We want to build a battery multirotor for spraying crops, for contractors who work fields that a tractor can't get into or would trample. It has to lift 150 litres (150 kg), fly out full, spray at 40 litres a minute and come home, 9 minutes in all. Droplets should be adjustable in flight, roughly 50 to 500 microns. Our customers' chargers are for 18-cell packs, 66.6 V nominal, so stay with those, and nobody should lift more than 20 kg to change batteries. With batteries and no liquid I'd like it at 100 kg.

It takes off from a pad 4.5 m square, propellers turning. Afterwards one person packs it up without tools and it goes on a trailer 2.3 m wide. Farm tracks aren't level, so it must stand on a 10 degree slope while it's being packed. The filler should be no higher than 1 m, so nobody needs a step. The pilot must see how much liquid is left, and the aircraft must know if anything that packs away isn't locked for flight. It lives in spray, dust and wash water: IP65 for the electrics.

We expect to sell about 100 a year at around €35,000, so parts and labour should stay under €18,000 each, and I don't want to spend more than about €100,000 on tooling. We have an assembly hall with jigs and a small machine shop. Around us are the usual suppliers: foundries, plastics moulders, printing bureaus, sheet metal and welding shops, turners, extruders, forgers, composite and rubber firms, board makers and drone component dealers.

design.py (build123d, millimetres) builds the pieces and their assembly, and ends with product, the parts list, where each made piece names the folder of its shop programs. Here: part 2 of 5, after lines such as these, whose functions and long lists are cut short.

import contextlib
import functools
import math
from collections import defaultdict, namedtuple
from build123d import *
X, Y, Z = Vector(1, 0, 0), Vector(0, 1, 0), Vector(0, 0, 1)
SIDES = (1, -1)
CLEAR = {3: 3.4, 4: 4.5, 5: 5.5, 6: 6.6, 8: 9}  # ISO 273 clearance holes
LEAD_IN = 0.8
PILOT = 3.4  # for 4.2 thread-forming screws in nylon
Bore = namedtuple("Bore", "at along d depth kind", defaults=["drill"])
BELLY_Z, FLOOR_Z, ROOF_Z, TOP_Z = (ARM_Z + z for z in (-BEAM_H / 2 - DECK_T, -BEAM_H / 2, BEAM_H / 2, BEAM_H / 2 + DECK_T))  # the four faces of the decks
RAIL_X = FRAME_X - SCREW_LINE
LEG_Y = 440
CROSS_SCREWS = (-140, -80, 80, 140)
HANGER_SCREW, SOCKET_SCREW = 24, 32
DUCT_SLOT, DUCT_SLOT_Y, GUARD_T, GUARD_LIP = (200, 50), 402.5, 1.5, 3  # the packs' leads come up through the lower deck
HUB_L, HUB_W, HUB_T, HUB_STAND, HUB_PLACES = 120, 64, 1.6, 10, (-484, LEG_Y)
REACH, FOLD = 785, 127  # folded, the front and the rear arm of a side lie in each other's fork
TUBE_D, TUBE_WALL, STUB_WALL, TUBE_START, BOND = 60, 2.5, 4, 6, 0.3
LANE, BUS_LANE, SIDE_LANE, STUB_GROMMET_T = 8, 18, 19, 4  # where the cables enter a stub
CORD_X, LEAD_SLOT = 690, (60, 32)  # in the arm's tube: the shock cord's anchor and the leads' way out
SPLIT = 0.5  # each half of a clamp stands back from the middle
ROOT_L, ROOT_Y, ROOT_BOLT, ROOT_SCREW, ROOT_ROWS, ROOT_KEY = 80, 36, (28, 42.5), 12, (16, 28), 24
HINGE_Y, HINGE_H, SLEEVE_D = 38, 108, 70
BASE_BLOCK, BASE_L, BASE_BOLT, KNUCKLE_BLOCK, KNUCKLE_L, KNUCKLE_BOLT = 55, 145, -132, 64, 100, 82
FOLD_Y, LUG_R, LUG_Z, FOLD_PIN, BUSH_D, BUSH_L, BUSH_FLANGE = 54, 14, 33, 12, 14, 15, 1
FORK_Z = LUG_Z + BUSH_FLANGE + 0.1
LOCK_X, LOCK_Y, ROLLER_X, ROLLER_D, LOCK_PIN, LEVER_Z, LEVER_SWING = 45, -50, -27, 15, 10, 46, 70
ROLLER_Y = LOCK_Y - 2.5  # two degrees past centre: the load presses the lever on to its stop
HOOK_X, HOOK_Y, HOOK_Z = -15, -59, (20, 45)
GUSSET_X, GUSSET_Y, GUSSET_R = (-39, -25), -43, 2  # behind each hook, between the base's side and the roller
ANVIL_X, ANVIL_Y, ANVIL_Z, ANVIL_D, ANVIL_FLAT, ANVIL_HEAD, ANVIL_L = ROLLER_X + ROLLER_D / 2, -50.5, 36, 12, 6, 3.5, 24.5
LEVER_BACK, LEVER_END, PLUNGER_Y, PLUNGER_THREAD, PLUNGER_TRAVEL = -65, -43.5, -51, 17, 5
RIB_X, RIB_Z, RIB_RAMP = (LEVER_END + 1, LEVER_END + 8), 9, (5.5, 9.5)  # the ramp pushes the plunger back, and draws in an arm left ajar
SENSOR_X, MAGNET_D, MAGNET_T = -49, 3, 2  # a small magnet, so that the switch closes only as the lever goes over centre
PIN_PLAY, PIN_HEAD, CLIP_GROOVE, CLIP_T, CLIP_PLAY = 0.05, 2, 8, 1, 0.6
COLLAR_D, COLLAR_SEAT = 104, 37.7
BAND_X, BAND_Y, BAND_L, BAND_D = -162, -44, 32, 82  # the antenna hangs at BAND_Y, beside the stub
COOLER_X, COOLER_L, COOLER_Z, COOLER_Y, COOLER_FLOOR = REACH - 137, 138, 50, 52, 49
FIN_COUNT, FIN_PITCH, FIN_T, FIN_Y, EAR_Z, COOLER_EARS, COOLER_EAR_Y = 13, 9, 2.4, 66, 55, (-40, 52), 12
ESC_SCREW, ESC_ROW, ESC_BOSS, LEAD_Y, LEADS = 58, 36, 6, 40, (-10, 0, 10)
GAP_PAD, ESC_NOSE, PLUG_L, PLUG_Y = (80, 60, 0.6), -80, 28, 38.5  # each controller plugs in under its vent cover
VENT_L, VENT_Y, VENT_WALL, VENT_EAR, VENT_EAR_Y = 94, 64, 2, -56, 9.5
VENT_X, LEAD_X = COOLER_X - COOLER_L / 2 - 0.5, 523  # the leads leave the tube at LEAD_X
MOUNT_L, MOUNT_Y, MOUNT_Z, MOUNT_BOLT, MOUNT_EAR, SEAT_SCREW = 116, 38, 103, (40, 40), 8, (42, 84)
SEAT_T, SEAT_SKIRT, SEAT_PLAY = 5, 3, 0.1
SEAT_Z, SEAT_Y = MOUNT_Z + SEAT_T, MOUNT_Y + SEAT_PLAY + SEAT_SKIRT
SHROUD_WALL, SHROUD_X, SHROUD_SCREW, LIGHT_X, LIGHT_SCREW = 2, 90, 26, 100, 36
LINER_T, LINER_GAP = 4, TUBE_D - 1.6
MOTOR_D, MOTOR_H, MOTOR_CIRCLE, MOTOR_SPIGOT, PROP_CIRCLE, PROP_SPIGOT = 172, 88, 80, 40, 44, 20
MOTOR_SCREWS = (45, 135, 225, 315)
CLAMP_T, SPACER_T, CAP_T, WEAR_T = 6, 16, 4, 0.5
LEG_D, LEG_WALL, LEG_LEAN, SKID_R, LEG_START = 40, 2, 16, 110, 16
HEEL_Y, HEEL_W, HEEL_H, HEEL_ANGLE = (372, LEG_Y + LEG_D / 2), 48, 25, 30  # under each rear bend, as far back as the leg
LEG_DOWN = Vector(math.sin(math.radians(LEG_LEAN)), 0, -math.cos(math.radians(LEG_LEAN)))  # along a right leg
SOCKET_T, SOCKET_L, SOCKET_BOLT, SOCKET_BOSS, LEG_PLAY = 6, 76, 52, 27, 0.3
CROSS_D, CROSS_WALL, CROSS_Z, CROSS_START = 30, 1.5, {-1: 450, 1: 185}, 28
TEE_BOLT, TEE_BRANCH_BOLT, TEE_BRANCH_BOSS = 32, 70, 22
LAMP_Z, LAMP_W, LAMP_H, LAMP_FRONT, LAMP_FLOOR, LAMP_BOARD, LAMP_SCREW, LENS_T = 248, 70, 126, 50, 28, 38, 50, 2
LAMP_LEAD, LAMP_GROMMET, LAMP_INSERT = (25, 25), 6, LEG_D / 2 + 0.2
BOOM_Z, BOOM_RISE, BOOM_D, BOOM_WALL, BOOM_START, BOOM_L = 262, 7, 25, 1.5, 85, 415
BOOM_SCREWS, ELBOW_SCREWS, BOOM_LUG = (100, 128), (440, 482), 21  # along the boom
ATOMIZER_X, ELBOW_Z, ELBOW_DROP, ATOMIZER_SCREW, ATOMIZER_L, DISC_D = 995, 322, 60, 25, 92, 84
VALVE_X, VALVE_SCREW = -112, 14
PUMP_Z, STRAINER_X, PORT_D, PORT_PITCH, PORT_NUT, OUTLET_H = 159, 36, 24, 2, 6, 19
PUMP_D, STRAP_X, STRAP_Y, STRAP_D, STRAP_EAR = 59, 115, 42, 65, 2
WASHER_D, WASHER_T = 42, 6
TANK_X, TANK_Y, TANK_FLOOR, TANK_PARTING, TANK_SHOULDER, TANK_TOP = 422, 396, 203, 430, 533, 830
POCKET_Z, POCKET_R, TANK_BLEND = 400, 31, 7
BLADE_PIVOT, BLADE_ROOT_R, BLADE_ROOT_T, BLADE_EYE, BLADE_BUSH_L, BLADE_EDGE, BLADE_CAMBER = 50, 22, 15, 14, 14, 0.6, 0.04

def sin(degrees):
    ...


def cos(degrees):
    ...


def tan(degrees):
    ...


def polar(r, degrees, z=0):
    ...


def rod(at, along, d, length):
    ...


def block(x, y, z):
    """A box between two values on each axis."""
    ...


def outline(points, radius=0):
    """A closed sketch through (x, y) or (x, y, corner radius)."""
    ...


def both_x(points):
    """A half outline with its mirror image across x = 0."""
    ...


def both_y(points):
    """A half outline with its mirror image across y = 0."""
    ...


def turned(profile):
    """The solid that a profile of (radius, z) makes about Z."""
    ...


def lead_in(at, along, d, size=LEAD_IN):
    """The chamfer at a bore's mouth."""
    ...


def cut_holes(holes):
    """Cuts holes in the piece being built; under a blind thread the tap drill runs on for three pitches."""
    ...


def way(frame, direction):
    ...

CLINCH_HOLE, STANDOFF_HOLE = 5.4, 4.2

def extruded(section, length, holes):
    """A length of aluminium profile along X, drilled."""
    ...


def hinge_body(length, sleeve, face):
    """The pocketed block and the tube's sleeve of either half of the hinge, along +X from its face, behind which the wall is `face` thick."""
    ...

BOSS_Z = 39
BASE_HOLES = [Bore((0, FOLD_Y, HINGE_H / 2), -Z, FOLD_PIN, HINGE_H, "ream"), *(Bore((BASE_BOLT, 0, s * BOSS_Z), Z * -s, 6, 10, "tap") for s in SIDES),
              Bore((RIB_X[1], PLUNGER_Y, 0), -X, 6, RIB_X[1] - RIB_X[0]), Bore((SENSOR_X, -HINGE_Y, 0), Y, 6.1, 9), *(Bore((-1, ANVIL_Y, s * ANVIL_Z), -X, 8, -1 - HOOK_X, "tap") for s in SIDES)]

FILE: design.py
def make_hinge_base(holes=BASE_HOLES):
    body, room = hinge_body(BASE_BLOCK, BASE_L, 8)
    with BuildPart() as base:
        add(body, rotation=(0, 0, 180))
        with BuildSketch(Plane.XZ):  # ribs above and below the sleeve
            add(outline(both_y([(2 - BASE_BLOCK, HINGE_H / 2), (-BASE_BLOCK - 4, HINGE_H / 2), (BASE_BOLT + 9, BOSS_Z - 1), (BASE_BOLT, BOSS_Z - 1)])))
        extrude(amount=3, both=True)
        with BuildSketch():  # and one along each side
            add(outline(both_y([(2 - BASE_BLOCK, HINGE_Y - 0.5), (BASE_BOLT, SLEEVE_D / 2 + 1)])))
        extrude(amount=2, both=True)
        add(rod((BASE_BOLT, 0, -BOSS_Z), Z, 16, 2 * BOSS_Z))
        for s in SIDES:
            with BuildSketch(Plane.XY.offset(s * FORK_Z)):  # the fork
                add(outline([(2 - BASE_BLOCK, HINGE_Y), (-1, HINGE_Y), (-1, FOLD_Y), (-8, FOLD_Y + 11)]))
                with Locations((0, FOLD_Y)):
                    Circle(LUG_R)
            extrude(amount=s * (HINGE_H / 2 - FORK_Z))
            with BuildSketch(Plane.XY.offset(s * HOOK_Z[0])):  # the hook that holds an anvil
                add(outline([(-1, -HINGE_Y), (GUSSET_X[0], -HINGE_Y), (GUSSET_X[1], GUSSET_Y), (HOOK_X, GUSSET_Y, GUSSET_R), (HOOK_X, HOOK_Y, 3), (-1, HOOK_Y, 3)]))
            extrude(amount=s * (HOOK_Z[1] - HOOK_Z[0]))
        with BuildSketch():  # the plunger drops into this rib
            crest, (depth, run) = PLUNGER_Y - 4, RIB_RAMP
            add(outline([(RIB_X[1], -HINGE_Y), (RIB_X[0], -HINGE_Y), (RIB_X[0], crest), (RIB_X[0] + depth, crest - run), (RIB_X[1], crest - run)]))
        extrude(amount=RIB_Z, both=True)
        add(room, rotation=(0, 0, 180), mode=Mode.SUBTRACT)
        cut_holes(holes)
    return base.part


KNUCKLE_HOLES = [Bore((0, FOLD_Y, LUG_Z), -Z, BUSH_D, 2 * LUG_Z, "ream"), Bore((LOCK_X, LOCK_Y, LEVER_Z - 0.5), -Z, LOCK_PIN, 2 * LEVER_Z - 1, "ream"),
                 *(Bore((KNUCKLE_BOLT, s * SLEEVE_D / 2, 0), Y * -s, 5, 5, "tap") for s in SIDES)]
LOCK_LUG_Z = (28, LEVER_Z - 0.5)


def make_hinge_knuckle(holes=KNUCKLE_HOLES):
    body, room = hinge_body(KNUCKLE_BLOCK, KNUCKLE_L, 5.5)
    gap = FOLD_Y - HINGE_Y
    with BuildPart() as knuckle:
        add(body)
        with BuildSketch():
            add(outline([(36, HINGE_Y), (1, HINGE_Y), (1, FOLD_Y), (8, FOLD_Y + 11)]))
            with Locations(Location((0, FOLD_Y), -FOLD)):
                Circle(LUG_R - 1)
                add(outline([(0, 0), (-9, -9), (-15, -gap), (-20, -gap), (-20, -gap + 5, 2), (-9, 8)]))  # this finger meets the base when the arm is folded
        extrude(amount=LUG_Z, both=True)
        for s in SIDES:
            with BuildSketch(Plane.XY.offset(s * LOCK_LUG_Z[0])):
                add(outline([(12, -HINGE_Y), (LOCK_X + 10, -HINGE_Y), (LOCK_X + 10, LOCK_Y - 10, 9.5), (LOCK_X - 8, LOCK_Y - 10, 8)]))
            extrude(amount=s * (LOCK_LUG_Z[1] - LOCK_LUG_Z[0]))
        add(room, mode=Mode.SUBTRACT)
        cut_holes(holes)
    return knuckle.part


LEVER_WEB, LEVER_BOSS = LEVER_BACK + 3.5, LEVER_END - PLUNGER_THREAD
LEVER_HOLES = [*(Bore((*at, HINGE_H / 2), -Z, LOCK_PIN, HINGE_H, "ream") for at in ((LOCK_X, LOCK_Y), (ROLLER_X, ROLLER_Y))), Bore((LEVER_BOSS, PLUNGER_Y, 0), X, 10, PLUNGER_THREAD, "tap"),
               Bore((SENSOR_X, -HINGE_Y, 0), -Y, MAGNET_D + 0.1, MAGNET_T + 0.2)]


def make_lock_lever(holes=LEVER_HOLES):
    tail = LOCK_X + (-HINGE_Y - LOCK_Y - (LEVER_WEB - LOCK_Y) * cos(LEVER_SWING)) / sin(LEVER_SWING)  # the tail meets the knuckle when the lever is open
    with BuildPart() as lever:
        with BuildSketch():
            add(outline([(tail, LEVER_BACK, 1), (tail, LEVER_WEB), (LOCK_X + 7, LOCK_Y + 11, 10), (LEVER_END - 4, LOCK_Y + 11, 1), (LEVER_END - 4, LEVER_BACK, 3)]))
        extrude(amount=HINGE_H / 2, both=True)
        with BuildSketch(Plane.XZ.offset(-LEVER_WEB)):
            add(outline(both_y([(LEVER_END, LEVER_Z, 4), (tail + 5, LEVER_Z)])))
        extrude(amount=-30, mode=Mode.SUBTRACT)
        with BuildSketch():  # the plunger's boss is the stop when the lever is shut
            add(outline([(LEVER_BOSS, LEVER_BACK), (LEVER_END, LEVER_BACK), (LEVER_END, -HINGE_Y - 1), (LEVER_END - 1, -HINGE_Y), (LEVER_BOSS, -HINGE_Y)]))
        extrude(amount=RIB_Z, both=True)
        add(block((LEVER_END, RIB_X[1] + 1.5), (LEVER_BACK, LEVER_WEB), (-RIB_Z - 1.5, RIB_Z + 1.5)), mode=Mode.SUBTRACT)
        cut_holes(holes)
    return lever.part


def pin_profile(d):
    r, groove, end = (d - PIN_PLAY) / 2, -HINGE_H - CLIP_PLAY, -HINGE_H - 5
    return [(0, PIN_HEAD), (d / 2 + 1.5, PIN_HEAD), (d / 2 + 2, PIN_HEAD - 0.5), (d / 2 + 2, 0), (r, 0), (r, groove), (CLIP_GROOVE / 2, groove), (CLIP_GROOVE / 2, groove - CLIP_T - 0.05),
            (r, groove - CLIP_T - 0.05), (r, end + 0.8), (r - 0.8, end), (0, end)]


def headed_pin(d):
    with BuildPart() as pin:
        with BuildSketch(Plane.XZ):
            add(outline(pin_profile(d)))
        revolve(axis=Axis.Z)
    return pin.part


def make_fold_pin():
    return headed_pin(FOLD_PIN)


def make_lock_pin():
    return headed_pin(LOCK_PIN)


def tube(d, wall, length, holes=()):
    """Along X from 0."""
    with BuildPart() as piece:
        with BuildSketch(Plane.YZ):
            Circle(d / 2)
            Circle(d / 2 - wall, mode=Mode.SUBTRACT)
        extrude(amount=length)
        cut_holes(holes)
    return piece.part


ROLLER_L, ROLLER_BORE = 2 * LEVER_Z - 1, LOCK_PIN + 0.1


def make_lock_roller():
    with BuildPart() as roller:
        Cylinder(ROLLER_D / 2, ROLLER_L, align=(Align.CENTER, Align.CENTER, Align.MIN))
        chamfer(roller.edges().filter_by(GeomType.CIRCLE), 0.5)
        Hole(ROLLER_BORE / 2)
    return roller.part


ANVIL_RAMP, ANVIL_NECK, ANVIL_RELIEF, ANVIL_SLOT = 0.5, 6.2, 2, (1.5, 2)


def make_lock_anvil():
    """The roller climbs its cone, goes over centre at the edge and comes to rest on the flat; screwed out until the hinge has no play, then locked by its nut."""
    r, thread = ANVIL_D / 2, -ANVIL_HEAD - ANVIL_RELIEF
    with BuildPart() as anvil:
        with BuildSketch(Plane.XZ):
            add(outline([(0, 0), (ANVIL_FLAT / 2, 0), (r, -ANVIL_RAMP), (r, -ANVIL_HEAD), (ANVIL_NECK / 2, -ANVIL_HEAD), (ANVIL_NECK / 2, thread), (4, thread), (4, LEAD_IN - ANVIL_L), (4 - LEAD_IN, -ANVIL_L), (0, -ANVIL_L)]))
        revolve(axis=Axis.Z)
        with BuildSketch(Plane.XY.offset(-ANVIL_L)):
            Rectangle(ANVIL_D, ANVIL_SLOT[0])
        extrude(amount=ANVIL_SLOT[1], mode=Mode.SUBTRACT)
    return anvil.part


COLLAR_BACK, COLLAR_WALL, COLLAR_EYE = KNUCKLE_BLOCK + 4.5, 2, (80, 68)


def collar_body(inset):
    """The ring and its fin, drafted toward the arm's tip."""
    r, back, front = COLLAR_D / 2 - inset, COLLAR_BACK - inset, KNUCKLE_L + 2.5 - inset
    with BuildPart() as fin:
        with BuildSketch(Plane.XZ):
            add(outline([(back, 36.2 + inset), (back, 85 - inset), (104 - inset / 2, 83.5 - inset, 10 - inset), (128 - inset, 43 - inset / 2, 3), (128 - inset, 37.4 + inset)]))
        extrude(amount=20, both=True)
        with BuildSketch():
            add(outline(both_y([(60, 11.5 - inset), (130, 10 - inset)])))
        extrude(amount=90, mode=Mode.INTERSECT)
    return Rot(0, 90, 0) * turned([(0, back), (r, back), (r - 0.5, front - 8, 4), (r - 8, front, 4), (0, front)]), fin.part


def collar_pins():
    """What the mould's two slides leave: the seats of the knuckle's screws, and the strap's eye."""
    return [[rod((KNUCKLE_BOLT, s * COLLAR_SEAT, 0), Y * s, 13, 60), rod((KNUCKLE_BOLT, s * 33, 0), Y * s, CLEAR[5], 8), rod((COLLAR_EYE[0], s * 6, COLLAR_EYE[1]), Y * s, 10, 90)] for s in SIDES]


def make_strap_collar():
    """A hollow ring over the knuckle's sleeve, with an eye for a transport strap."""
    inner, front = SLEEVE_D / 2 + 0.3, KNUCKLE_L + 0.5
    ring_, fin = collar_body(0)
    room, fin_room = collar_body(COLLAR_WALL)
    with BuildPart() as collar:
        add([ring_, fin])
        add([room, fin_room], mode=Mode.SUBTRACT)
        add(turned([(inner + 0.3, COLLAR_BACK), (inner + 2.7, COLLAR_BACK), (inner + 3, front + 1), (inner, front + 1)]), rotation=(0, 90, 0))
        add(turned([(0, front - 1), (TUBE_D / 2 + 0.3, front - 1), (TUBE_D / 2 + 0.3, front + 2.5), (0, front + 2.5)]), rotation=(0, 90, 0), mode=Mode.SUBTRACT)
        add([pin for pins in collar_pins() for pin in pins], mode=Mode.SUBTRACT)
    return collar.part


def make_stub_grommet():
    """Set in silicone in the stub's mouth, it holds the cables and keeps them off the carbon's edge; each is laid in through a slit."""
    holes = [*((sx * LANE, sy * LANE, 7.1) for sx in SIDES for sy in SIDES), (LANE, BUS_LANE, 5.1), (-LANE, BUS_LANE, 4.1), (-SIDE_LANE, 0, 3), (0, -SIDE_LANE, 3)]
    with BuildPart() as grommet:
        with BuildSketch():
            Circle(TUBE_D / 2 - STUB_WALL - 0.1)
            for x, y, d in holes:
                with Locations(Location((x, y), math.degrees(math.atan2(y, x)))):
                    Circle(d / 2, mode=Mode.SUBTRACT)
                    Rectangle(20, 0.8, align=(Align.MIN, Align.CENTER), mode=Mode.SUBTRACT)
        extrude(amount=STUB_GROMMET_T)
    return grommet.part


SMA_D, SMA_PITCH, SMA_FLATS, SMA_SEAT, SMA_OUT, BAND_BOSS = 6.35, 0.706, 8, -26, 8, -32  # SMA bulkhead jack, 1/4-36 UNS


def make_antenna_band():
    """A slit ring on each front stub; the boss beside it holds an SMA jack, on to which the rod antenna screws. So the lead leaves the stub through its side, clear of the bending."""
    with BuildPart() as band:
        with BuildSketch(Plane.YZ):
            Circle(BAND_D / 2)
            with PolarLocations(35.5, 8, 22.5):
                Circle(3.5, mode=Mode.SUBTRACT)
            Circle(TUBE_D / 2, mode=Mode.SUBTRACT)
            with Locations((BAND_D / 2 - 5, 0)):
                Rectangle(10, 1.5, mode=Mode.SUBTRACT)
                Rectangle(18, 1.5, mode=Mode.SUBTRACT)
        extrude(amount=BAND_L / 2, both=True)
        add([rod((0, BAND_Y, BAND_BOSS), Z, 16, 5 - BAND_BOSS), block((-7, 7), (BAND_Y, -31), (BAND_BOSS, 5)), rod((0, 36, 0.75), Z, 10, 7.25), rod((0, 36, -0.75), -Z, 9, 14)])
        add([Pos(0, BAND_Y, 0) * hexagon(SMA_FLATS + 0.3, SMA_SEAT, 12), block((-4.5, 4.5), (BAND_Y, -28), (-9, 3))], mode=Mode.SUBTRACT)  # the jack's pocket and the lead's way to it
        cut_holes([Bore((0, BAND_Y, BAND_BOSS), Z, 6.6, 10), Bore((0, 36, 8), Z, 10, 30), Bore((0, 36, 0), Z, CLEAR[4], 8), Bore((0, 36, 0), -Z, PILOT, 13)])
    return band.part


# ---------------------------------------------------------------- arm end
FINS = [(k - (FIN_COUNT - 1) / 2) * FIN_PITCH - 10 for k in range(FIN_COUNT)]
ESC_Y, ESC_PAD, COOLER_PANEL = COOLER_FLOOR - ESC_BOSS, (96, 72), (16, 86)
COOLER_HOLES = [*(hole for x in COOLER_EARS for hole in (Bore((x, COOLER_EAR_Y, EAR_Z), -Y, CLEAR[5], COOLER_EAR_Y - SPLIT), Bore((x, SPLIT, -EAR_Z), Y, 5, COOLER_EAR_Y - SPLIT, "tap"))),
                *(Bore((s * ESC_SCREW, ESC_Y, s * ESC_ROW), Y, 3, 5, "blind") for s in SIDES)]
END_WALL = 3


def grommet_outline(grow=0):
    """A notch from the tube's seat, in y and z."""
    return outline(both_y([(0, 17 + grow), (LEAD_Y + 6 + grow, 16 + grow, 5 + grow)]))


def grommet_notches():
    return Solid.extrude(Plane.YZ.offset(-COOLER_L / 2) * grommet_outline(), X * COOLER_L)


def make_lead_grommet():
    """It guards the three phase leads in the outer end of the housing, which drains at its split; x runs inward from the outer face, and the flange lies inside."""
    with BuildPart() as grommet:
        extrude(Plane.YZ * grommet_outline(), END_WALL)
        extrude(Plane.YZ.offset(END_WALL) * grommet_outline(2), 1.5)
        cut_holes([Bore((0, 0, 0), X, TUBE_D, 5), *(Bore((0, LEAD_Y, z), X, 7.1, 5) for z in LEADS)])
    return grommet.part


def make_controller_housing(holes=COOLER_HOLES):
    """Two of these clamp round the tube; each cools one speed controller."""
    half = COOLER_L / 2
    with BuildPart() as housing:
        with BuildSketch(Plane.XZ.offset(-SPLIT)):
            RectangleRounded(COOLER_L, 2 * COOLER_Z, 8)
        extrude(amount=SPLIT - COOLER_Y)
        fillet(housing.edges().group_by(Axis.Y)[-1], 3)
        with BuildSketch(Plane.XZ):
            RectangleRounded(COOLER_L - 2 * END_WALL, 2 * COOLER_Z - 4, 5.5)
        extrude(amount=-COOLER_FLOOR - 0.6, mode=Mode.SUBTRACT)
        with BuildSketch(Plane.XZ.offset(-COOLER_FLOOR)):
            RectangleRounded(*ESC_PAD, 5)
        extrude(amount=-1)
        with BuildSketch(Plane.YZ):
            add(outline(both_y([(COOLER_Y - 2, COOLER_Z - 1), (FIN_Y, COOLER_Z - 1, 3)])))
        fin = extrude(amount=FIN_T / 2, both=True, mode=Mode.PRIVATE)
        with Locations(*((x, 0, 0) for x in FINS[1:])):
            add(fin)
        with BuildSketch(Plane.XZ.offset(-SPLIT)):
            with Locations(*((x, s * (EAR_Z - 1)) for x in COOLER_EARS for s in SIDES)):
                RectangleRounded(13, 12, 3)
        extrude(amount=SPLIT - COOLER_EAR_Y)
        with BuildSketch(Plane.XZ.offset(-COOLER_Y)):  # the raised panel beside the fins
            with Locations(((FINS[-1] + half) / 2, 0)):
                RectangleRounded(*COOLER_PANEL, 4)
        extrude(amount=-0.8)
        add([rod((s * ESC_SCREW, ESC_Y, s * ESC_ROW), Y, 8, ESC_BOSS + 1) for s in SIDES])
        add([rod((-half, 0, 0), X, TUBE_D, COOLER_L), grommet_notches()], mode=Mode.SUBTRACT)
        cut_holes(holes)
    return housing.part


VENT_SLOTS = [(x, z) for x in (*(-10 - 7 * k for k in range(4)), *(-44 - 7 * k for k in range(5))) for z in (-39, -19, -6, 7, 20, 39)]
VENT_ROWS = {39: 12}  # the top and bottom rows are longer


def vent_body(inset):
    """The end cover's outside or room, x from the housing's end."""
    with BuildPart() as body:
        with BuildSketch(Plane.XZ):
            add(outline(both_y([(-inset, COOLER_Z + 2 - inset, 3 - inset), (inset - VENT_L, COOLER_Z + 2 - inset, 16 - inset)])))
        extrude(amount=inset - VENT_Y, taper=1.5)
        add(Solid.extrude(Plane.XY.offset(-60) * outline([(-77 - inset / 2, VENT_Y + 3 - inset * 1.5), (-100, 40 - inset * 1.2), (-100, 70)]), Z * 120), mode=Mode.SUBTRACT)
    return body.part


def vent_openings():
    """What the mould's core shuts off: the seat on the tube and the way to the housing."""
    with BuildPart() as openings:
        add(rod((-VENT_L - 5, 0, 0), X, TUBE_D, 20))
        with BuildSketch(Plane.YZ.offset(-8)):
            add(outline(both_y([(0, 38), (48, 32, 6)])))
        extrude(amount=12)
    return openings.part


def make_vent_cover():
    with BuildPart() as cover:
        add(vent_body(0))
        with BuildSketch(Plane.XZ):
            with Locations((VENT_EAR, EAR_Z), (VENT_EAR, -EAR_Z)):
                RectangleRounded(12, 11, 3)
        extrude(amount=-VENT_EAR_Y, taper=1)
        add([vent_body(VENT_WALL), vent_openings()], mode=Mode.SUBTRACT)
        split(bisect_by=Plane.XZ.offset(-SPLIT), keep=Keep.BOTTOM)
        with BuildSketch(Plane.XZ.offset(-VENT_Y)):
            for x, z in VENT_SLOTS:
                with Locations((x, z)):
                    Rectangle(3, VENT_ROWS.get(abs(z), 6))
        extrude(amount=VENT_WALL, mode=Mode.SUBTRACT)
        cut_holes([Bore((VENT_EAR, 0, EAR_Z + 1), Y, CLEAR[4], VENT_EAR_Y), Bore((VENT_EAR, 0, -EAR_Z - 1), Y, PILOT, VENT_EAR_Y)])
    return cover.part


def mount_section():
    r, pad = TUBE_D / 2, SEAT_SCREW[1]
    with BuildSketch() as section:
        add(outline(both_y([(MOUNT_Y, MOUNT_Z), (MOUNT_Y - 3, MOUNT_Z), (MOUNT_Y - 3, pad + 7), (MOUNT_Y - 8.5, pad + 6), (MOUNT_Y - 8.5, pad - 6), (MOUNT_Y - 3, pad - 10), (MOUNT_Y - 3, 14, 2), (27, 20, 2),
                            (19, 28, 20), (MOUNT_EAR, 33.5, 1), (MOUNT_EAR, 47), (SPLIT, 47)]), 0.5))
        Circle(r, mode=Mode.SUBTRACT)
    return section.sketch


SEAT_FIXINGS = ((SEAT_SCREW[0], 5), (SHROUD_SCREW, 4))  # the motor seat's screws and the shroud's
MOUNT_HOLES = [*(hole for s in SIDES for hole in (
    Bore((MOUNT_BOLT[0], MOUNT_Y, s * MOUNT_BOLT[1]), -Y, 11, 3), Bore((MOUNT_BOLT[0], SPLIT, s * MOUNT_BOLT[1]), Y, CLEAR[5], MOUNT_EAR - SPLIT),
    Bore((-MOUNT_BOLT[0], SPLIT, s * MOUNT_BOLT[1]), Y, 5, MOUNT_EAR - SPLIT, "tap"), *(Bore((k * x, MOUNT_Y, s * SEAT_SCREW[1]), -Y, d, 8.5, "tap") for k in SIDES for x, d in SEAT_FIXINGS))),
    Bore((0, MOUNT_Y, 0), -Y, 5, MOUNT_Y - TUBE_D / 2 + 0.2, "tap")]


def make_mount_clamp():
    return extruded(mount_section(), MOUNT_L, MOUNT_HOLES)


SEAT_SECTION = both_x([(SEAT_Y - SEAT_SKIRT, MOUNT_Z, 0.4), (SEAT_Y - SEAT_SKIRT, 72, 1), (SEAT_Y, 72, 1), (SEAT_Y, SEAT_Z, 2)])
SEAT_HOLES = [*(Bore(polar(MOTOR_CIRCLE / 2, a, SEAT_Z), -Z, CLEAR[6], SEAT_T) for a in MOTOR_SCREWS), *(Bore((k * x, s * SEAT_Y, SEAT_SCREW[1]), Y * -s, CLEAR[d], SEAT_SKIRT) for s in SIDES for k in SIDES for x, d in SEAT_FIXINGS)]
SEAT_PILOT = Bore((0, 0, SEAT_Z), -Z, MOTOR_SPIGOT + 0.2, SEAT_T)
SEAT_VENTS = [Bore((s * 41, 0, SEAT_Z), -Z, 24, SEAT_T) for s in SIDES]


def make_motor_seat():
    with BuildPart() as seat:
        add(extruded(outline(SEAT_SECTION), MOUNT_L, [*SEAT_HOLES, *SEAT_VENTS, SEAT_PILOT]))
        add(lead_in(SEAT_PILOT.at, -Z, SEAT_PILOT.d), mode=Mode.SUBTRACT)
    return seat.part


SHROUD_BACK, SHROUD_RIM, SHROUD_DRAFT, WING_T, SEAT_END = 8, 20, 0.6, 8, MOUNT_L / 2 + 0.5


def shroud_side(x, inset=0):
    return SEAT_Y + SHROUD_WALL - inset + (SEAT_END - x) * tan(SHROUD_DRAFT)


def shroud_body(inset):
    """The pointed shell and the light's blister on it."""
    back, bodies = SHROUD_BACK - inset, []
    for shoulder, narrow, tip, z in ((64, 0, SHROUD_X, SEAT_Z), (80, 0.5, LIGHT_X, 48)):
        with BuildPart() as body:
            with BuildSketch():
                add(outline(both_y([(back, shroud_side(back, inset + narrow)), (shoulder - inset / 2, shroud_side(shoulder - inset / 2, inset + narrow), 8 - inset), (tip - inset, 23 - inset / 2, 8 - inset)])))
            extrude(amount=SEAT_Z + 5, both=True)
            with BuildSketch(Plane.XZ):
                add(outline(both_y([(0, z - inset), (LIGHT_X + 1, z - inset - 2)])))
            extrude(amount=60, both=True, mode=Mode.INTERSECT)
        bodies.append(body.part)
    return bodies[0] + bodies[1]


def shroud_notch():
    """Top and bottom are open where the motor seats lie."""
    return Solid.extrude(Plane.XY.offset(-120) * outline(both_y([(x, shroud_side(x, SHROUD_WALL)) for x in (0, SEAT_END)])), Z * 240)


# The shroud has screws of its own; the heads of the motor seats' screws stand free in its larger holes, and bear on metal.
SHROUD_HOLES = [Bore((x, k * (shroud_side(x) + 0.2), s * SEAT_SCREW[1]), Y * -k, d, SHROUD_WALL + 0.4) for s in SIDES for k in SIDES for x, d in ((SEAT_SCREW[0], 11.5), (SHROUD_SCREW, CLEAR[4]))]


def make_shroud(holes=SHROUD_HOLES):
    """It covers the outer half of the mount and houses the position light; its forked wing cradles the other arm when both are folded."""
    side = SEAT_Y + SHROUD_WALL
    with BuildPart() as shroud:
        add(shroud_body(0))
        with BuildSketch(Plane.YZ.offset(SHROUD_BACK)):
            add(outline(both_y([(side - 1, SEAT_Z - 2), (104, SEAT_Z - 2, 8), (152, 50, 12), (196, 49, 3), (196, 39, 3), (148, 36, 10), (131, 12, 18)])))
        extrude(amount=WING_T, taper=2)
        with BuildSketch():  # the stiffening rim along its open edge
            add(outline(both_y([(SHROUD_BACK, shroud_side(SHROUD_BACK) + 1), (SHROUD_RIM, shroud_side(SHROUD_RIM) + 1), (SHROUD_RIM + 1, shroud_side(SHROUD_RIM) - 0.5)])))
        extrude(amount=SEAT_Z - 3, both=True)
        add([shroud_body(SHROUD_WALL), shroud_notch()], mode=Mode.SUBTRACT)
        with BuildSketch(Plane.YZ.offset(SHROUD_BACK)):
            for s in SIDES:
                add(outline([(side + 1, s * 0.8), (side + 1, s * 103.5), (102.5, s * 103.5), (150.5, s * 47.5), (193.5, s * 46.5), (193.5, s * 41.5), (146.5, s * 38.5), (128.5, s * 13), (128.5, s * 0.8)], 1.5))
        extrude(amount=WING_T - SHROUD_WALL, taper=2, mode=Mode.SUBTRACT)
        with BuildSketch(Plane.YZ.offset(LIGHT_X - 14)):
            with Locations((0, LIGHT_SCREW), (0, -LIGHT_SCREW)):
                Circle(4)
        extrude(amount=13, taper=-1)
        add(block((LIGHT_X - 4, LIGHT_X), (-15.3, 15.3), (-26.3, 26.3)), mode=Mode.SUBTRACT)
        cut_holes([*holes, *(Bore((LIGHT_X - 14, 0, s * LIGHT_SCREW), X, PILOT, 12) for s in SIDES)])
    return shroud.part


def make_fork_liner():
    """On the face of the shroud's wing: its lips grip the other arm's tube, and keep both arms folded."""
    with BuildPart() as liner:
        with BuildSketch():
            add(outline(both_y([(121, 18), (143, 47), (194, 47), (194, 35), (187, LINER_GAP / 2), (148, LINER_GAP / 2), (131, 12)]), 2))
        extrude(amount=LINER_T)
    return liner.part


PIVOTS = [(s * BLADE_PIVOT, 0) for s in SIDES]


def hub_holes(thickness):
    return [Bore(polar(PROP_CIRCLE / 2, a, thickness), -Z, CLEAR[6], thickness) for a in MOTOR_SCREWS]


CLAMP_HOLES = [*hub_holes(CLAMP_T), *(Bore((*at, CLAMP_T), -Z, 10.1, CLAMP_T) for at in PIVOTS)]
CAP_HOLES = [*hub_holes(CAP_T), *(Bore((*at, CAP_T), -Z, 10.1, CAP_T) for at in PIVOTS)]
SPACER_HOLES = hub_holes(SPACER_T)


def clamp_plate(sketch, thickness, holes, bore=PROP_SPIGOT + 0.3):
    with BuildPart() as plate:
        with BuildSketch():
            add(sketch)
            Circle(bore / 2, mode=Mode.SUBTRACT)
        extrude(amount=thickness)
        cut_holes(holes)
    return plate.part


def clamp_outline():
    return outline(both_x([(18, -28, 20), (BLADE_PIVOT + 20, -18, 16), (BLADE_PIVOT + 20, 18, 16), (18, 28, 20)]))


def make_clamp_plate(holes=CLAMP_HOLES):
    return clamp_plate(clamp_outline(), CLAMP_T, holes)


def make_clamp_cap(holes=CAP_HOLES):
    return clamp_plate(clamp_outline(), CAP_T, holes)


def make_clamp_spacer(holes=SPACER_HOLES):
    """The folded blades' roots stop against its ends."""
    with BuildSketch() as spacer:
        RectangleRounded(2 * (BLADE_PIVOT - BLADE_ROOT_R), 45, 2)
        with Locations(*PIVOTS):
            Circle(BLADE_ROOT_R + 2, mode=Mode.SUBTRACT)
    return clamp_plate(spacer.sketch, SPACER_T, holes, 30)


# ---------------------------------------------------------------- landing gear
def down_leg(z):
    """How far along a leg a height lies, from the underside of the frame."""
    return (BELLY_Z - z) / cos(LEG_LEAN)


def on_leg(z, side, end):
    """On a leg's axis, with +x outward and z up."""
    at = LEG_DOWN * down_leg(z)
    return Location((side * (RAIL_X + at.X), end * LEG_Y, z), (0, 0, 90 - 90 * side))


ALONG_BOOM = Rot(0, -BOOM_RISE, 0)
SKID_H = down_leg(LEG_D / 2)
SKID_BOLTS = {end: [SOCKET_BOLT, down_leg(CROSS_Z[end]) - TEE_BOLT, down_leg(z)] for end, z in ((-1, LAMP_Z), (1, BOOM_Z))}
SKID_HOLES = [Bore((0, end * (LEG_Y + LEG_D / 2), -s), Y * -end, CLEAR[6], LEG_D) for end in SIDES for s in SKID_BOLTS[end]]
REAR_BEND, HEEL_OUT = Vector(0, LEG_Y - SKID_R, SKID_R - SKID_H), Vector(0, sin(HEEL_ANGLE), -cos(HEEL_ANGLE))
HEEL_BOLT = Bore(REAR_BEND + HEEL_OUT * SKID_R + X * HEEL_W / 2, -X, CLEAR[6], HEEL_W)
SKID_HOLES += [HEEL_BOLT._replace(at=HEEL_BOLT.at - X * (HEEL_W - LEG_D) / 2, depth=LEG_D)]


def make_skid():
    """It hangs from z = 0 in the plane x = 0."""
    with BuildPart() as skid:
        with BuildLine(Plane.YZ):
            FilletPolyline((-LEG_Y, -LEG_START), (-LEG_Y, -SKID_H), (LEG_Y, -SKID_H), (LEG_Y, -LEG_START), radius=SKID_R)
        with BuildSketch(Plane((0, -LEG_Y, -LEG_START))):
            Circle(LEG_D / 2)
            Circle(LEG_D / 2 - LEG_WALL, mode=Mode.SUBTRACT)
        sweep()
        cut_holes(SKID_HOLES)
    return skid.part


def make_skid_heel():
    """It carries the skid's line on under the rear bend, 1 clear of the ground: with only the front arms folded, the aircraft stands on a slope of 15 degrees."""
    bend = Plane(REAR_BEND, z_dir=X)
    with BuildPart() as heel:
        with BuildSketch(Plane.XZ.offset(-HEEL_Y[0])):
            with Locations((0, -SKID_H)):
                Circle(LEG_D / 2 - 1)
                add(outline(both_x([(LEG_D / 2 - 2, -6), (HEEL_W / 2, 6), (HEEL_W / 2, HEEL_H)])))
        extrude(amount=HEEL_Y[0] - HEEL_Y[1])
        chamfer(heel.faces().sort_by(Axis.Y)[-1].edges(), 2)
        add([Solid.make_torus(SKID_R, LEG_D / 2, bend), rod(REAR_BEND - X * LEG_D / 2, X, 2 * SKID_R, LEG_D)], mode=Mode.SUBTRACT)
        cut_holes([HEEL_BOLT])
    return heel.part


def cross_bolt(at, boss):
    """A bolt along -y through a sleeve and its tube, tapped into the far boss."""
    return [Bore(Vector(at) + Y * boss, -Y, CLEAR[6], 8), Bore(Vector(at) - Y * boss, Y, 6, 8, "tap")]


SOCKET_SCREWS = [(0, SOCKET_SCREW), (0, -SOCKET_SCREW), (CROSS_SCREWS[-1] - RAIL_X, 0)]
SOCKET_HOLES = [*(Bore((*at, 0), -Z, CLEAR[5], SOCKET_T) for at in SOCKET_SCREWS), *cross_bolt(LEG_DOWN * SOCKET_BOLT, SOCKET_BOSS)]


def socket_room(length):
    return rod(LEG_DOWN * LEG_START, LEG_DOWN, LEG_D + LEG_PLAY, length)


def make_leg_socket(holes=SOCKET_HOLES):
    with BuildPart() as socket:
        add([rod(LEG_DOWN * -10, LEG_DOWN, LEG_D + 8, SOCKET_L + 10), rod(LEG_DOWN * SOCKET_BOLT - Y * SOCKET_BOSS, Y, 15, 2 * SOCKET_BOSS)])
        with BuildSketch(Plane.XZ):  # a web toward the crossbeam
            add(outline([(-45, -2), (0, -2), (0, -58), (-7, -58)]))
        extrude(amount=2.5, both=True)
        split(bisect_by=Plane.XY.offset(-2), keep=Keep.BOTTOM)
        with BuildSketch():
            add(outline(both_y([(28, 16), (10, SOCKET_SCREW + 8), (-10, SOCKET_SCREW + 8), (-63, 8)]), 6))
        extrude(amount=-SOCKET_T)
        add([socket_room(SOCKET_L), lead_in(LEG_DOWN * SOCKET_L, -LEG_DOWN, LEG_D + LEG_PLAY)], mode=Mode.SUBTRACT)
        cut_holes(holes)
    return socket.part


TEE_HOLES = [*cross_bolt(LEG_DOWN * -TEE_BOLT, SOCKET_BOSS), *cross_bolt((-TEE_BRANCH_BOLT, 0, 0), TEE_BRANCH_BOSS)]
TEE_L, TEE_BRANCH, PINCH_BOSS, PINCH_GAP = 52, 104, LEG_D / 2 + 5.2, 0.8
# Three short screws bear on the leg and take up its play in the tee; their heads stand PINCH_GAP clear.
TEE_PINCH = [Bore(LEG_DOWN * along + out * PINCH_BOSS, -out, 4, PINCH_BOSS - (LEG_D + LEG_PLAY) / 2, "tap") for along, out in ((TEE_L - 5, Y), (TEE_L - 5, -Y), (-8, LEG_DOWN.cross(Y)))]


def tee_rooms(past):
    return [rod(LEG_DOWN * -(TEE_L + past), LEG_DOWN, LEG_D + LEG_PLAY, 2 * (TEE_L + past)), rod((1 - CROSS_START, 0, 0), -X, CROSS_D + LEG_PLAY, TEE_BRANCH - CROSS_START + 1 + past)]


def make_leg_tee(holes=TEE_HOLES + TEE_PINCH):
    r, b = LEG_D / 2 + 3, CROSS_D / 2 + 3
    with BuildPart() as tee:
        add(turned([(0, -TEE_L), (r + 2, -TEE_L), (r + 2, 7 - TEE_L), (r, 9 - TEE_L), (r, TEE_L - 9), (r + 2, TEE_L - 7), (r + 2, TEE_L), (0, TEE_L)]), rotation=(0, -LEG_LEAN, 0))
        add(turned([(0, 0), (b, 0), (b, TEE_BRANCH - 8), (b + 1.5, TEE_BRANCH - 6), (b + 1.5, TEE_BRANCH), (0, TEE_BRANCH)]), rotation=(0, -90, 0))
        with BuildSketch(Plane.XZ):
            add(outline([(-14, 41), (-36, 41), (-58, 16), (-58, -16), (-10, -44), (0, -40)]))
        extrude(amount=2, both=True)
        add([*(rod(h.at, -Y, 14, 2 * h.at.Y) for h in TEE_HOLES[::2]), *(rod(h.at, h.along, 9, 8) for h in TEE_PINCH)])
        add([*tee_rooms(1), lead_in(LEG_DOWN * TEE_L, -LEG_DOWN, LEG_D + LEG_PLAY), lead_in((-TEE_BRANCH, 0, 0), X, CROSS_D + LEG_PLAY)], mode=Mode.SUBTRACT)
        cut_holes(holes)
    return tee.part


def cross_tube_sizes(end):
    length = 2 * (on_leg(CROSS_Z[end], 1, end).position.X - CROSS_START)
    bolt = TEE_BRANCH_BOLT - CROSS_START
    return length, [Bore((x, CROSS_D / 2, 0), -Y, CLEAR[6], CROSS_D) for x in (bolt, length - bolt)]


def make_front_cross_tube():
    return tube(CROSS_D, CROSS_WALL, *cross_tube_sizes(-1))


def make_rear_cross_tube():
    return tube(CROSS_D, CROSS_WALL, *cross_tube_sizes(1))

def make_lamp_housing():
    """On the leg's axis, facing -y; its bolt goes into a blind insert, so that only the lead passes its wall."""
    with BuildPart() as lamp:
        with BuildSketch(Plane.XZ.offset(LAMP_FLOOR - 2)):
            RectangleRounded(LAMP_W, LAMP_H, 5)
        extrude(amount=LAMP_FRONT - LAMP_FLOOR + 2)
        for inset, floor in ((2, LAMP_FLOOR), (4, LAMP_FLOOR)):
            with BuildSketch(Plane.XZ.offset(floor)):
                RectangleRounded(LAMP_W - 2 * inset, LAMP_H - 2 * inset, 3)
            extrude(amount=LAMP_FRONT - floor - (5 if inset < 4 else 0), mode=Mode.SUBTRACT)
        with BuildSketch(Plane.XZ.offset(LAMP_FRONT - LENS_T)):
            RectangleRounded(LAMP_W - 4.6, LAMP_H - 4.6, 3.2)
        extrude(amount=LENS_T, mode=Mode.SUBTRACT)
        add([block((-16, 16), (-14, 1 - LAMP_FLOOR), (z - 6, z + 6)) for z in (-40, 0, 40)])
        add([rod((0, -14, 0), -Y, 14, 20), *(rod((0, -LAMP_FLOOR, s * LAMP_SCREW), -Y, 7, LAMP_BOARD - LAMP_FLOOR) for s in SIDES)])
        add(rod((0, 0, -LAMP_H), Z, LEG_D, 2 * LAMP_H), mode=Mode.SUBTRACT)
        cut_holes([Bore((0, 0, 0), -Y, 7, LAMP_INSERT + 8), Bore((0, 0, 0), -Y, 6.4, 32), Bore((LAMP_LEAD[0], 0, LAMP_LEAD[1]), -Y, LAMP_GROMMET, LAMP_FLOOR),
                   *(Bore((0, -LAMP_BOARD, s * LAMP_SCREW), Y, 2.3, 9.5) for s in SIDES)])
    return lamp.part


LAMP_BOARD_SIZE = (LAMP_W - 11, LAMP_H - 11)


def make_lamp_board():
    """The bare board for ten white LEDs in two columns."""
    with BuildPart() as board:
        with BuildSketch():
            RectangleRounded(*LAMP_BOARD_SIZE, 3)
            with Locations((0, LAMP_SCREW), (0, -LAMP_SCREW)):
                Circle(1.6, mode=Mode.SUBTRACT)
        extrude(amount=HUB_T)
    return board.part


def make_lamp_lens():
    with BuildPart() as lens:
        with BuildSketch():
            RectangleRounded(LAMP_W - 5, LAMP_H - 5, 3)
        extrude(amount=LENS_T)
    return lens.part


# ---------------------------------------------------------------- spray system
def boom_grip(start, end, screws, mouth):
    """A slit sleeve for the boom's tube, along X and open toward `mouth`, with a lug for each clamp screw."""
    with BuildPart() as grip:
        add([rod((start, 0, 0), X, BOOM_D + 7, end - start), *(block((x - 6.5, x + 6.5), (-12, 8), (-BOOM_LUG - 5.5, -8)) for x in screws)])
    cuts = [rod((start - 1, 0, 0), X, BOOM_D, end - start + 2), lead_in(*(((start, 0, 0), X) if mouth < 0 else ((end, 0, 0), -X)), BOOM_D), block((start - 1, end + 1), (-0.75, 0.75), (-40, 0))]
    return grip.part, cuts + [rod((x, 0, -BOOM_LUG), s * Y, d, 13) for x in screws for s, d in ((1, CLEAR[4]), (-1, PILOT))]


def make_boom_root():
    """On the rear leg's axis; hose and cable go into the boom through the window in its side. The tube starts inside the block, and a cone carries the block on along it."""
    end, neck = BOOM_START + 58, BOOM_START + 8
    grip, cuts = boom_grip(neck, end, BOOM_SCREWS, 1)
    with BuildPart() as root:
        add([rod(LEG_DOWN * -22, LEG_DOWN, LEG_D + 8, 44), rod((0, -SOCKET_BOSS, 0), Y, 16, 2 * SOCKET_BOSS)])
        with Locations(ALONG_BOOM):
            add([grip, Solid.extrude(Plane.YZ.offset(10) * outline(both_x([(21, -19), (21, 19)]), 6), X * (neck - 10)), Solid.make_cone(18.5, BOOM_D / 2 + 4, end - neck, Plane.YZ.offset(neck))])
            add([*cuts, rod((BOOM_START, 0, 0), X, BOOM_D, 10), rod((30, 0, 0), X, BOOM_D - 3, BOOM_START), block((26, BOOM_START - 8), (-30, 30), (-11.5, 11.5))], mode=Mode.SUBTRACT)
        cut_holes([Bore(LEG_DOWN * -30, LEG_DOWN, LEG_D + 0.4, 60), Bore((0, -SOCKET_BOSS, 0), Y, CLEAR[6], 2 * SOCKET_BOSS)])
    return root.part


def make_boom_tube():
    return tube(BOOM_D, BOOM_WALL, BOOM_L)


ELBOW_AT = Pos(ATOMIZER_X - on_leg(BOOM_Z, 1, 1).position.X, 0, ELBOW_Z - BOOM_Z)  # the atomizer's axis, from the leg's


def make_boom_elbow():
    """x and z from where the atomizer's axis meets the underside of the arm."""
    end, on_boom = BOOM_START + BOOM_L, ELBOW_AT.inverse() * ALONG_BOOM
    grip, cuts = boom_grip(ELBOW_SCREWS[0] - 12, end, ELBOW_SCREWS, -1)
    with BuildPart() as elbow:
        with BuildSketch(Plane.XZ):
            add(outline([(31, 0), (31, 44, 20), (-128, 46, 120), (-186, 16), (-186, -17), (-160, -14), (-146, 0)]))
        extrude(amount=20, both=True)
        fillet(elbow.edges().filter_by(Axis.Y, reverse=True).filter_by(lambda e: e.center().Z > 20), 6)
        add(turned([(0, -ELBOW_DROP), (33, -ELBOW_DROP), (33, 5 - ELBOW_DROP), (30, 7 - ELBOW_DROP), (30, 16), (18, 30), (0, 30)]))
        with Locations(on_boom):
            add(grip)
        with BuildSketch(Plane.XZ):
            add(outline([(28, 2), (28, 42.2, 18), (-127.3, 44.2, 118), (-182, 16), (-182, -13), (-161, -12), (-147, 2)]))
            add(outline([(0, 0), (40, 0), (40, 50), (0, 50)]), mode=Mode.SUBTRACT)
        room = extrude(amount=18.2, both=True, mode=Mode.PRIVATE)
        add(room.fillet(4.5, room.edges().filter_by(Axis.Y, reverse=True).filter_by(lambda e: e.center().Z > 25)), mode=Mode.SUBTRACT)
        add([turned([(0, -ELBOW_DROP), (16, -ELBOW_DROP), (16, 4 - ELBOW_DROP), (28.2, 4 - ELBOW_DROP), (28.2, 15), (16, 29), (16, 38), (0, 38)]), block((VALVE_X - 10, VALVE_X + 10), (-8.5, 8.5), (-16, 4)),
             block((VALVE_X - 50, VALVE_X - 9), (-11, 11), (-16, 4))], mode=Mode.SUBTRACT)  # the hose is clipped on outside, and goes back in with the valve
        add([rod(at, Z, 9, 15) for s in SIDES for at in ((VALVE_X, s * VALVE_SCREW, 0), (0, s * ATOMIZER_SCREW, -ELBOW_DROP))])
        with Locations(on_boom):
            add([*cuts, rod((end - 1, 0, 0), X, BOOM_D - 3, 14)], mode=Mode.SUBTRACT)
        cut_holes([hole for s in SIDES for hole in (Bore((0, s * ATOMIZER_SCREW, -ELBOW_DROP), Z, PILOT, 14), Bore((VALVE_X, s * VALVE_SCREW, 0), Z, PILOT, 12))])
    return elbow.part


DISC_BORE = Bore((0, 0, 0), -Z, 8, 8, "ream")


def make_atomizer_disc():
    """Twenty-four ribs lead the liquid from the middle to the rim; a reamed bore centres it, and a flat below that drives it."""
    r = DISC_D / 2
    with BuildPart() as disc:
        add(turned([(0, -14), (12, -14), (15, -8), (r, -6.5), (r, -4), (16, -5.5), (7, -5.5), (7, 0), (0, 0)]))
        with BuildSketch(Plane.XY.offset(-6)):
            with PolarLocations(r - 12, 24):
                Rectangle(22, 1.2)
        extrude(amount=4.5)
        with BuildSketch():
            Circle(DISC_BORE.d / 2)
            split(bisect_by=Plane.YZ.offset(3.6), keep=Keep.BOTTOM)
        extrude(amount=-14, mode=Mode.SUBTRACT)
        cut_holes([DISC_BORE])
    return disc.part


OUTLET_THREAD = Bore((0, 0, -OUTLET_H), Z, PORT_D, OUTLET_H, "tap")
OUTLET_PROFILE = [(PORT_D / 2, 0), (31, 0), (31, -6), (22, -OUTLET_H), (PORT_D / 2, -OUTLET_H)]


def make_tank_outlet():
    with BuildPart() as outlet:
        with BuildSketch(Plane.XZ):
            add(outline(OUTLET_PROFILE))
        revolve(axis=Axis.Z)
    return outlet.part


def ring(outer, inner, height):
    with BuildPart() as piece:
        with BuildSketch():
            Circle(outer / 2)
            Circle(inner / 2, mode=Mode.SUBTRACT)
        extrude(amount=height)
    return piece.part


def make_rod_washer():
    return ring(WASHER_D, CLEAR[8], WASHER_T)


ROD_SLEEVE = (12, 1.5, TANK_SHOULDER - POCKET_Z)


def make_rod_sleeve():
    return tube(*ROD_SLEEVE)


# ---------------------------------------------------------------- bought: standard parts
CAP_HEADS = {3: (5.5, 3, 2.5), 4: (7, 4, 3), 5: (8.5, 5, 4), 6: (10, 6, 5), 8: (13, 8, 6)}  # ISO 4762: head, height, key
BUTTON_HEADS = {3: (5.7, 1.65, 2), 4: (7.6, 2.2, 2.5), 5: (9.5, 2.75, 3), 6: (10.5, 3.3, 4)}  # ISO 7380
PAN_HEADS = {2.9: (5.5, 2.3, 1.6), 4.2: (8, 3.4, 2.4)}
NUTS = {"Lock nut": ("ISO7040 M6", 10, 5.2, 7), "Rod nut": ("ISO7040 M8", 13, 6.8, 9.2), "Blade nut": ("ISO7040 M8", 13, 6.8, 9.2), "Pole nut": ("ISO7040 M8", 13, 6.8, 9.2), "Jam nut": ("ISO4035 M8", 13, 4, 4), "Antenna nut": ("ISO4035 M10x1", 16, 5, 5)}  # across flats, hexagon, height


def screw_size(standard):
    return [float(v) for v in standard.split()[1].lstrip("M").split("x")]


def make_screw(standard):
    d, length = screw_size(standard)
    head, high, key = {"ISO4762": CAP_HEADS, "ISO7380": BUTTON_HEADS, "TAPPING": PAN_HEADS}[standard.split()[0]][d]
    crown = [(head / 2, 0.9 * high), (0.45 * head, high)] if "4762" in standard else [(head / 2, 0.2 * high), (0.42 * head, 0.6 * high), (0.22 * head, high)]
    tip = [(0.1 * d, -length), (d / 2, 0.8 * d - length)] if "TAPPING" in standard else [(d / 2 - 0.4, -length), (d / 2, 0.4 - length)]
    with BuildPart() as screw:
        add(turned([(0, -length), *tip, (d / 2, 0), (head / 2, 0), *crown, (0, high)]))
        with BuildSketch(Plane.XY.offset(high)):
            RegularPolygon(key / 2, 6, major_radius=False)
        extrude(amount=-0.55 * high, mode=Mode.SUBTRACT)
    return screw.part


def hexagon(flats, low, high):
    return Solid.extrude(Plane.XY.offset(low) * outline([tuple(polar(flats / 2 / cos(30), 60 * k))[:2] for k in range(6)]), Z * (high - low))


def make_nut(name):
    standard, flats, body, high = NUTS[name]
    with BuildPart() as nut:
        add([hexagon(flats, 0, body), rod((0, 0, 0), Z, 0.85 * flats, high)])
        Hole(screw_size(standard)[0] / 2)
    return nut.part


def make_e_clip():
    with BuildPart() as clip:
        with BuildSketch():
            Circle(8)
            Circle(CLIP_GROOVE / 2, mode=Mode.SUBTRACT)
            Rectangle(9, 6.8, align=(Align.MIN, Align.CENTER), mode=Mode.SUBTRACT)
        extrude(amount=CLIP_T)
    return clip.part


def revolved(profile, holes=()):
    with BuildPart() as piece:
        with BuildSketch(Plane.XZ):
            add(outline(profile))
        revolve(axis=Axis.Z)
        cut_holes(holes)
    return piece.part


def make_clinch_nut():
    return revolved([(2, -0.9), (CLINCH_HOLE / 2, -0.9), (CLINCH_HOLE / 2, 0), (3.95, 0), (3.95, 2), (2, 2)])


def make_hinge_bush():
    r = FOLD_PIN / 2
    return revolved([(r, BUSH_FLANGE), (10, BUSH_FLANGE), (10, 0), (BUSH_D / 2, 0), (BUSH_D / 2, BUSH_FLANGE - BUSH_L), (r, BUSH_FLANGE - BUSH_L)])


CLAMP_H, SPRING_T = CLAMP_T + SPACER_T + CAP_T, 1
SHOULDER_L = CLAMP_H - 1  # the shoulder lies in both plates and stops short of the nut, which grips the blade between them


def make_disc_spring():
    return ring(16, 8.2, SPRING_T)  # DIN 2093 A16, as pressed nearly flat


def make_blade_bolt():
    """ISO 7379, 10 x 25."""
    with BuildPart() as bolt:
        add(turned([(0, -13), (3.4, -13), (4, -12.4), (4, -2.8), (3.1, -2.8), (3.1, 0), (4.99, 0), (4.99, SHOULDER_L), (8, SHOULDER_L), (8, SHOULDER_L + 6.4), (7.4, SHOULDER_L + 7), (0, SHOULDER_L + 7)]))
        add(hexagon(5, SHOULDER_L + 3, SHOULDER_L + 7), mode=Mode.SUBTRACT)
    return bolt.part


def make_plunger_body():
    with BuildPart() as body:
        add([rod((0, 0, 0), -Z, 10, PLUNGER_THREAD), hexagon(13, 0, 6)])
        Hole(2.53)
    return body.part


def make_plunger_pin():
    tip = -PLUNGER_THREAD - PLUNGER_TRAVEL
    return revolved([(0, tip), (2.5, tip, 1.5), (2.5, 6.3), (6.5, 6.3), (6.5, 13, 3), (10.5, 18, 1.5), (10.5, 22, 2), (6, 26.3, 5), (0, 26.3)])


# ---------------------------------------------------------------- bought: tubes and drives
def make_stub_tube(arm):
    length = arm.root + ROOT_L / 2 - TUBE_START
    face = length + TUBE_START
    return tube(TUBE_D, STUB_WALL, length, [Bore((face + BASE_BOLT, 0, TUBE_D / 2), -Z, CLEAR[6], TUBE_D), Bore((face + SENSOR_X, -TUBE_D / 2, 0), Y, 8, STUB_WALL + 1),
                                            *(Bore((ROOT_L / 2 + s * ROOT_KEY, TUBE_D / 2, 0), -Y, 5.1, TUBE_D) for s in SIDES),
                                            *([Bore((face + BAND_X, -TUBE_D / 2, 0), Y, 10, STUB_WALL + 1)] if arm.motor[1] < 0 else [])])


def make_arm_tube():
    holes = [*(Bore((x - TUBE_START, TUBE_D / 2, 0), -Y, 5.1, TUBE_D) for x in (KNUCKLE_BOLT, REACH)), Bore((CORD_X - TUBE_START, 0, TUBE_D / 2), -Z, 5, TUBE_D / 2)]
    with BuildPart() as piece:
        add(tube(TUBE_D, TUBE_WALL, REACH + MOUNT_L / 2 - TUBE_START, holes))
        with BuildSketch(Plane.XZ):
            with Locations((LEAD_X - TUBE_START, 0)):
                SlotOverall(*LEAD_SLOT)
        extrude(amount=TUBE_D, both=True, mode=Mode.SUBTRACT)
    return piece.part


def make_slot_guard():
    """A rubber channel round the slot in the +y side of the arm's tube."""
    def slot(grow):
        return Solid.extrude((Plane.XZ * SlotOverall(*(v + 2 * grow for v in LEAD_SLOT))).face(), Y * TUBE_D)

    def sleeve(grow):
        return Pos(-LEAD_SLOT[0], 0, 0) * tube(TUBE_D + 2 * grow, TUBE_WALL + 2 * grow, 2 * LEAD_SLOT[0])

    channel, carbon, way_ = sleeve(GUARD_T) & slot(GUARD_LIP), sleeve(0) - slot(0), slot(-GUARD_T)
    with BuildPart() as guard:
        add(channel)
        add([carbon, way_], mode=Mode.SUBTRACT)
    return guard.part


# The motor stands on z = 0
STACK_Z, STACK_R, TEETH, MOTOR_BEARINGS = (25, 55), 77.5, 36, (5, 52)
MOTOR_BASE_HOLES = [Bore(polar(MOTOR_CIRCLE / 2, a), Z, 6, 13, "tap") for a in MOTOR_SCREWS]
BELL_HOLES = [Bore(polar(PROP_CIRCLE / 2, a, MOTOR_H), -Z, 6, 16, "tap") for a in MOTOR_SCREWS]


def make_motor_base():
    low, high = MOTOR_BEARINGS
    with BuildPart() as base:
        add(turned([(0, -3), (MOTOR_SPIGOT / 2, -3), (MOTOR_SPIGOT / 2, 0), (48, 0), (48, 14), (25, 14), (25, high + 12), (21, high + 12), (21, high), (18, high), (18, low + 12), (21, low + 12), (21, low), (16, low), (16, 0), (0, 0)]))
        with BuildSketch(Plane.XY.offset(6)):  # the guard under the windings
            Circle(80)
            Circle(76, mode=Mode.SUBTRACT)
            with PolarLocations(64, 18):
                Rectangle(36, 5)
        extrude(amount=5)
        cut_holes(MOTOR_BASE_HOLES)
    return base.part


def stator_teeth():
    with BuildSketch(Plane.XY.offset(STACK_Z[0])) as teeth:
        with PolarLocations((STACK_R + 58) / 2, TEETH):
            Rectangle(STACK_R - 58, 6)
    return teeth.sketch


def make_motor_stator():
    with BuildPart() as stator:
        with BuildSketch(Plane.XY.offset(STACK_Z[0])):
            Circle(60)
            Circle(55, mode=Mode.SUBTRACT)
            with PolarLocations(41, 6):
                Rectangle(30, 5)
            Circle(28)
            Circle(25, mode=Mode.SUBTRACT)
        extrude(amount=STACK_Z[1] - STACK_Z[0])
        extrude(stator_teeth(), STACK_Z[1] - STACK_Z[0])
    return stator.part


def make_motor_windings():
    with BuildPart() as windings:
        add(turned([(61, STACK_Z[0] - 8), (75, STACK_Z[0] - 8), (75, STACK_Z[1] + 8), (61, STACK_Z[1] + 8)]))
        extrude(stator_teeth(), STACK_Z[1] - STACK_Z[0], mode=Mode.SUBTRACT)
    return windings.part


def make_motor_bearing():
    """6004-2RS."""
    return revolved([(10.02, 0), (13.5, 0), (13.5, 0.6), (18, 0.6), (18, 0), (21, 0), (21, 12), (18, 12), (18, 11.4), (13.5, 11.4), (13.5, 12), (10.02, 12)])


def make_motor_bell():
    """With its magnets, its shaft and retaining ring, and the fan in its rim."""
    r, gap = MOTOR_D / 2, STACK_R + 0.9
    with BuildPart() as bell:
        add(turned([(0, 2), (10, 2), (10, 3.7), (13, 3.7), (13, 4.9), (10, 4.9), (10, 64.1), (13, 64.1), (13, 70), (r - 2, 70), (r - 2, STACK_Z[1] + 1), (gap, STACK_Z[1] + 1), (gap, STACK_Z[0] - 1), (r - 2, STACK_Z[0] - 1),
                    (r - 2, 12), (r, 12), (r, 74), (30, 74), (30, MOTOR_H), (PROP_SPIGOT / 2, MOTOR_H), (PROP_SPIGOT / 2, MOTOR_H + 6), (0, MOTOR_H + 6)]))
        with BuildSketch(Plane.XY.offset(70)):
            with PolarLocations(54, 6):
                Circle(19)
        extrude(amount=4, mode=Mode.SUBTRACT)
        with BuildSketch(Plane.XY.offset(74)):
            with PolarLocations(r - 6, 24):
                Rectangle(10, 6)
        extrude(amount=5)
        add(turned([(29, 77), (62, 77), (72, 79), (r + 3, 79), (r + 3, 81), (72, 81), (62, 79), (29, 79)]))
        cut_holes(BELL_HOLES)
    return bell.part


def plug_tongue():
    """One corner is cut off, as a key."""
    return Solid.extrude(Plane.YZ.offset(ESC_NOSE) * outline([(PLUG_Y - 4, -12.5), (PLUG_Y + 4, -12.5), (PLUG_Y + 4, 9), (PLUG_Y, 12.5), (PLUG_Y - 4, 12.5)]), X * 14)


def make_controller_plug():
    with BuildPart() as plug_:
        add([block((ESC_NOSE - PLUG_L, ESC_NOSE), (PLUG_Y - 6, PLUG_Y + 6), (-14, 14)), plug_tongue()])
    return plug_.part


def make_gap_pad():
    length, width, squeezed = GAP_PAD
    with BuildPart() as pad:
        add(block((-length / 2, length / 2), (COOLER_FLOOR - squeezed, COOLER_FLOOR), (-width / 2, width / 2)))
    return pad.part


def make_speed_controller():
    """The potted board lies on a gap pad on the housing's floor, its capacitors beside the tube; its socket reaches through the housing's end."""
    with BuildPart() as controller:
        add([block((-52, 52), (COOLER_FLOOR - 16, COOLER_FLOOR - GAP_PAD[2]), (-42, 42)), block((ESC_NOSE, -52), (PLUG_Y - 5.5, PLUG_Y + 5.5), (-14, 14))])
        add(plug_tongue(), mode=Mode.SUBTRACT)
        for s in SIDES:
            add([block((s * 50, s * 63), (ESC_Y - 2, ESC_Y), (s * 31, s * 41)), rod((-30, 25, s * 35), X, 18, 60)])
        cut_holes([Bore((s * ESC_SCREW, ESC_Y, s * ESC_ROW), -Y, CLEAR[3], 2) for s in SIDES])
    return controller.part


def make_position_light():
    with BuildPart() as light:
        add([block((LIGHT_X - 16, LIGHT_X + 1), (-15, 15), (-26, 26)), block((LIGHT_X - 16, LIGHT_X - 14), (-8, 8), (-LIGHT_SCREW - 6, LIGHT_SCREW + 6))])
        cut_holes([Bore((LIGHT_X - 16, 0, s * LIGHT_SCREW), X, CLEAR[4], 2) for s in SIDES])
    return light.part


PORT_L, VOLUTE_X, METER_Y = PORT_NUT + 12, 18, 40
METER_THREAD = Bore((VOLUTE_X, METER_Y, 0), -Y, 16, 10, "tap")


def make_pump_housing():
    """Along X from the strainer; the outlet points to +y."""
    with BuildPart() as pump:
        add(turned([(0, -PORT_L), (PORT_D / 2, -PORT_L), (PORT_D / 2, 0), (31, 0, 3), (31, 40), (27, 42), (27, 62), (PUMP_D / 2, 64), (PUMP_D / 2, 131, 3), (0, 131)]), rotation=(0, 90, 0))
        add([rod((VOLUTE_X, 0, 0), Y, 24, METER_Y), *(rod(Vector(26, 0, 0) + way(Rot(a, 0, 0), Y * 27), X, 10, 14) for a in MOTOR_SCREWS)])
        add(turned([(0, -PORT_L), (8, -PORT_L), (8, 8), (25, 8), (25, 28), (15, 28), (15, 62), (3, 62), (3, 22), (0, 22)]), rotation=(0, 90, 0), mode=Mode.SUBTRACT)
        cut_holes([METER_THREAD, METER_THREAD._replace(d=11, depth=20)])
    return pump.part


def make_pump_clip():
    """A rubber-lined P-clip along X; its ear lies on top, toward +y."""
    top = STRAP_D / 2
    with BuildPart() as clip:
        with BuildSketch(Plane.YZ):
            Circle(top)
            add(outline([(0, top), (STRAP_Y + 7, top), (STRAP_Y + 7, top - STRAP_EAR), (0, top - STRAP_EAR)]))
            Circle(PUMP_D / 2, mode=Mode.SUBTRACT)
        extrude(amount=7.5, both=True)
        cut_holes([Bore((0, STRAP_Y, top), -Z, CLEAR[5], STRAP_EAR)])
    return clip.part


TANK_BOSS_H = TANK_FLOOR - PUMP_Z - STRAP_D / 2
TANK_BOSS_THREAD = Bore((0, 0, -TANK_BOSS_H), Z, 5, 9.5, "tap")


def make_tank_boss():
    return revolved([(0, 0), (13, 0), (13, -3), (9, -TANK_BOSS_H), (0, -TANK_BOSS_H)], [TANK_BOSS_THREAD])


def make_lamp_grommet():
    r = LAMP_GROMMET / 2
    return revolved([(2, 1.5), (4.5, 1.5, 0.6), (4.5, 0), (r, 0), (r, -2), (4.5, -2), (4.5, -3.5, 0.6), (2, -3.5)])
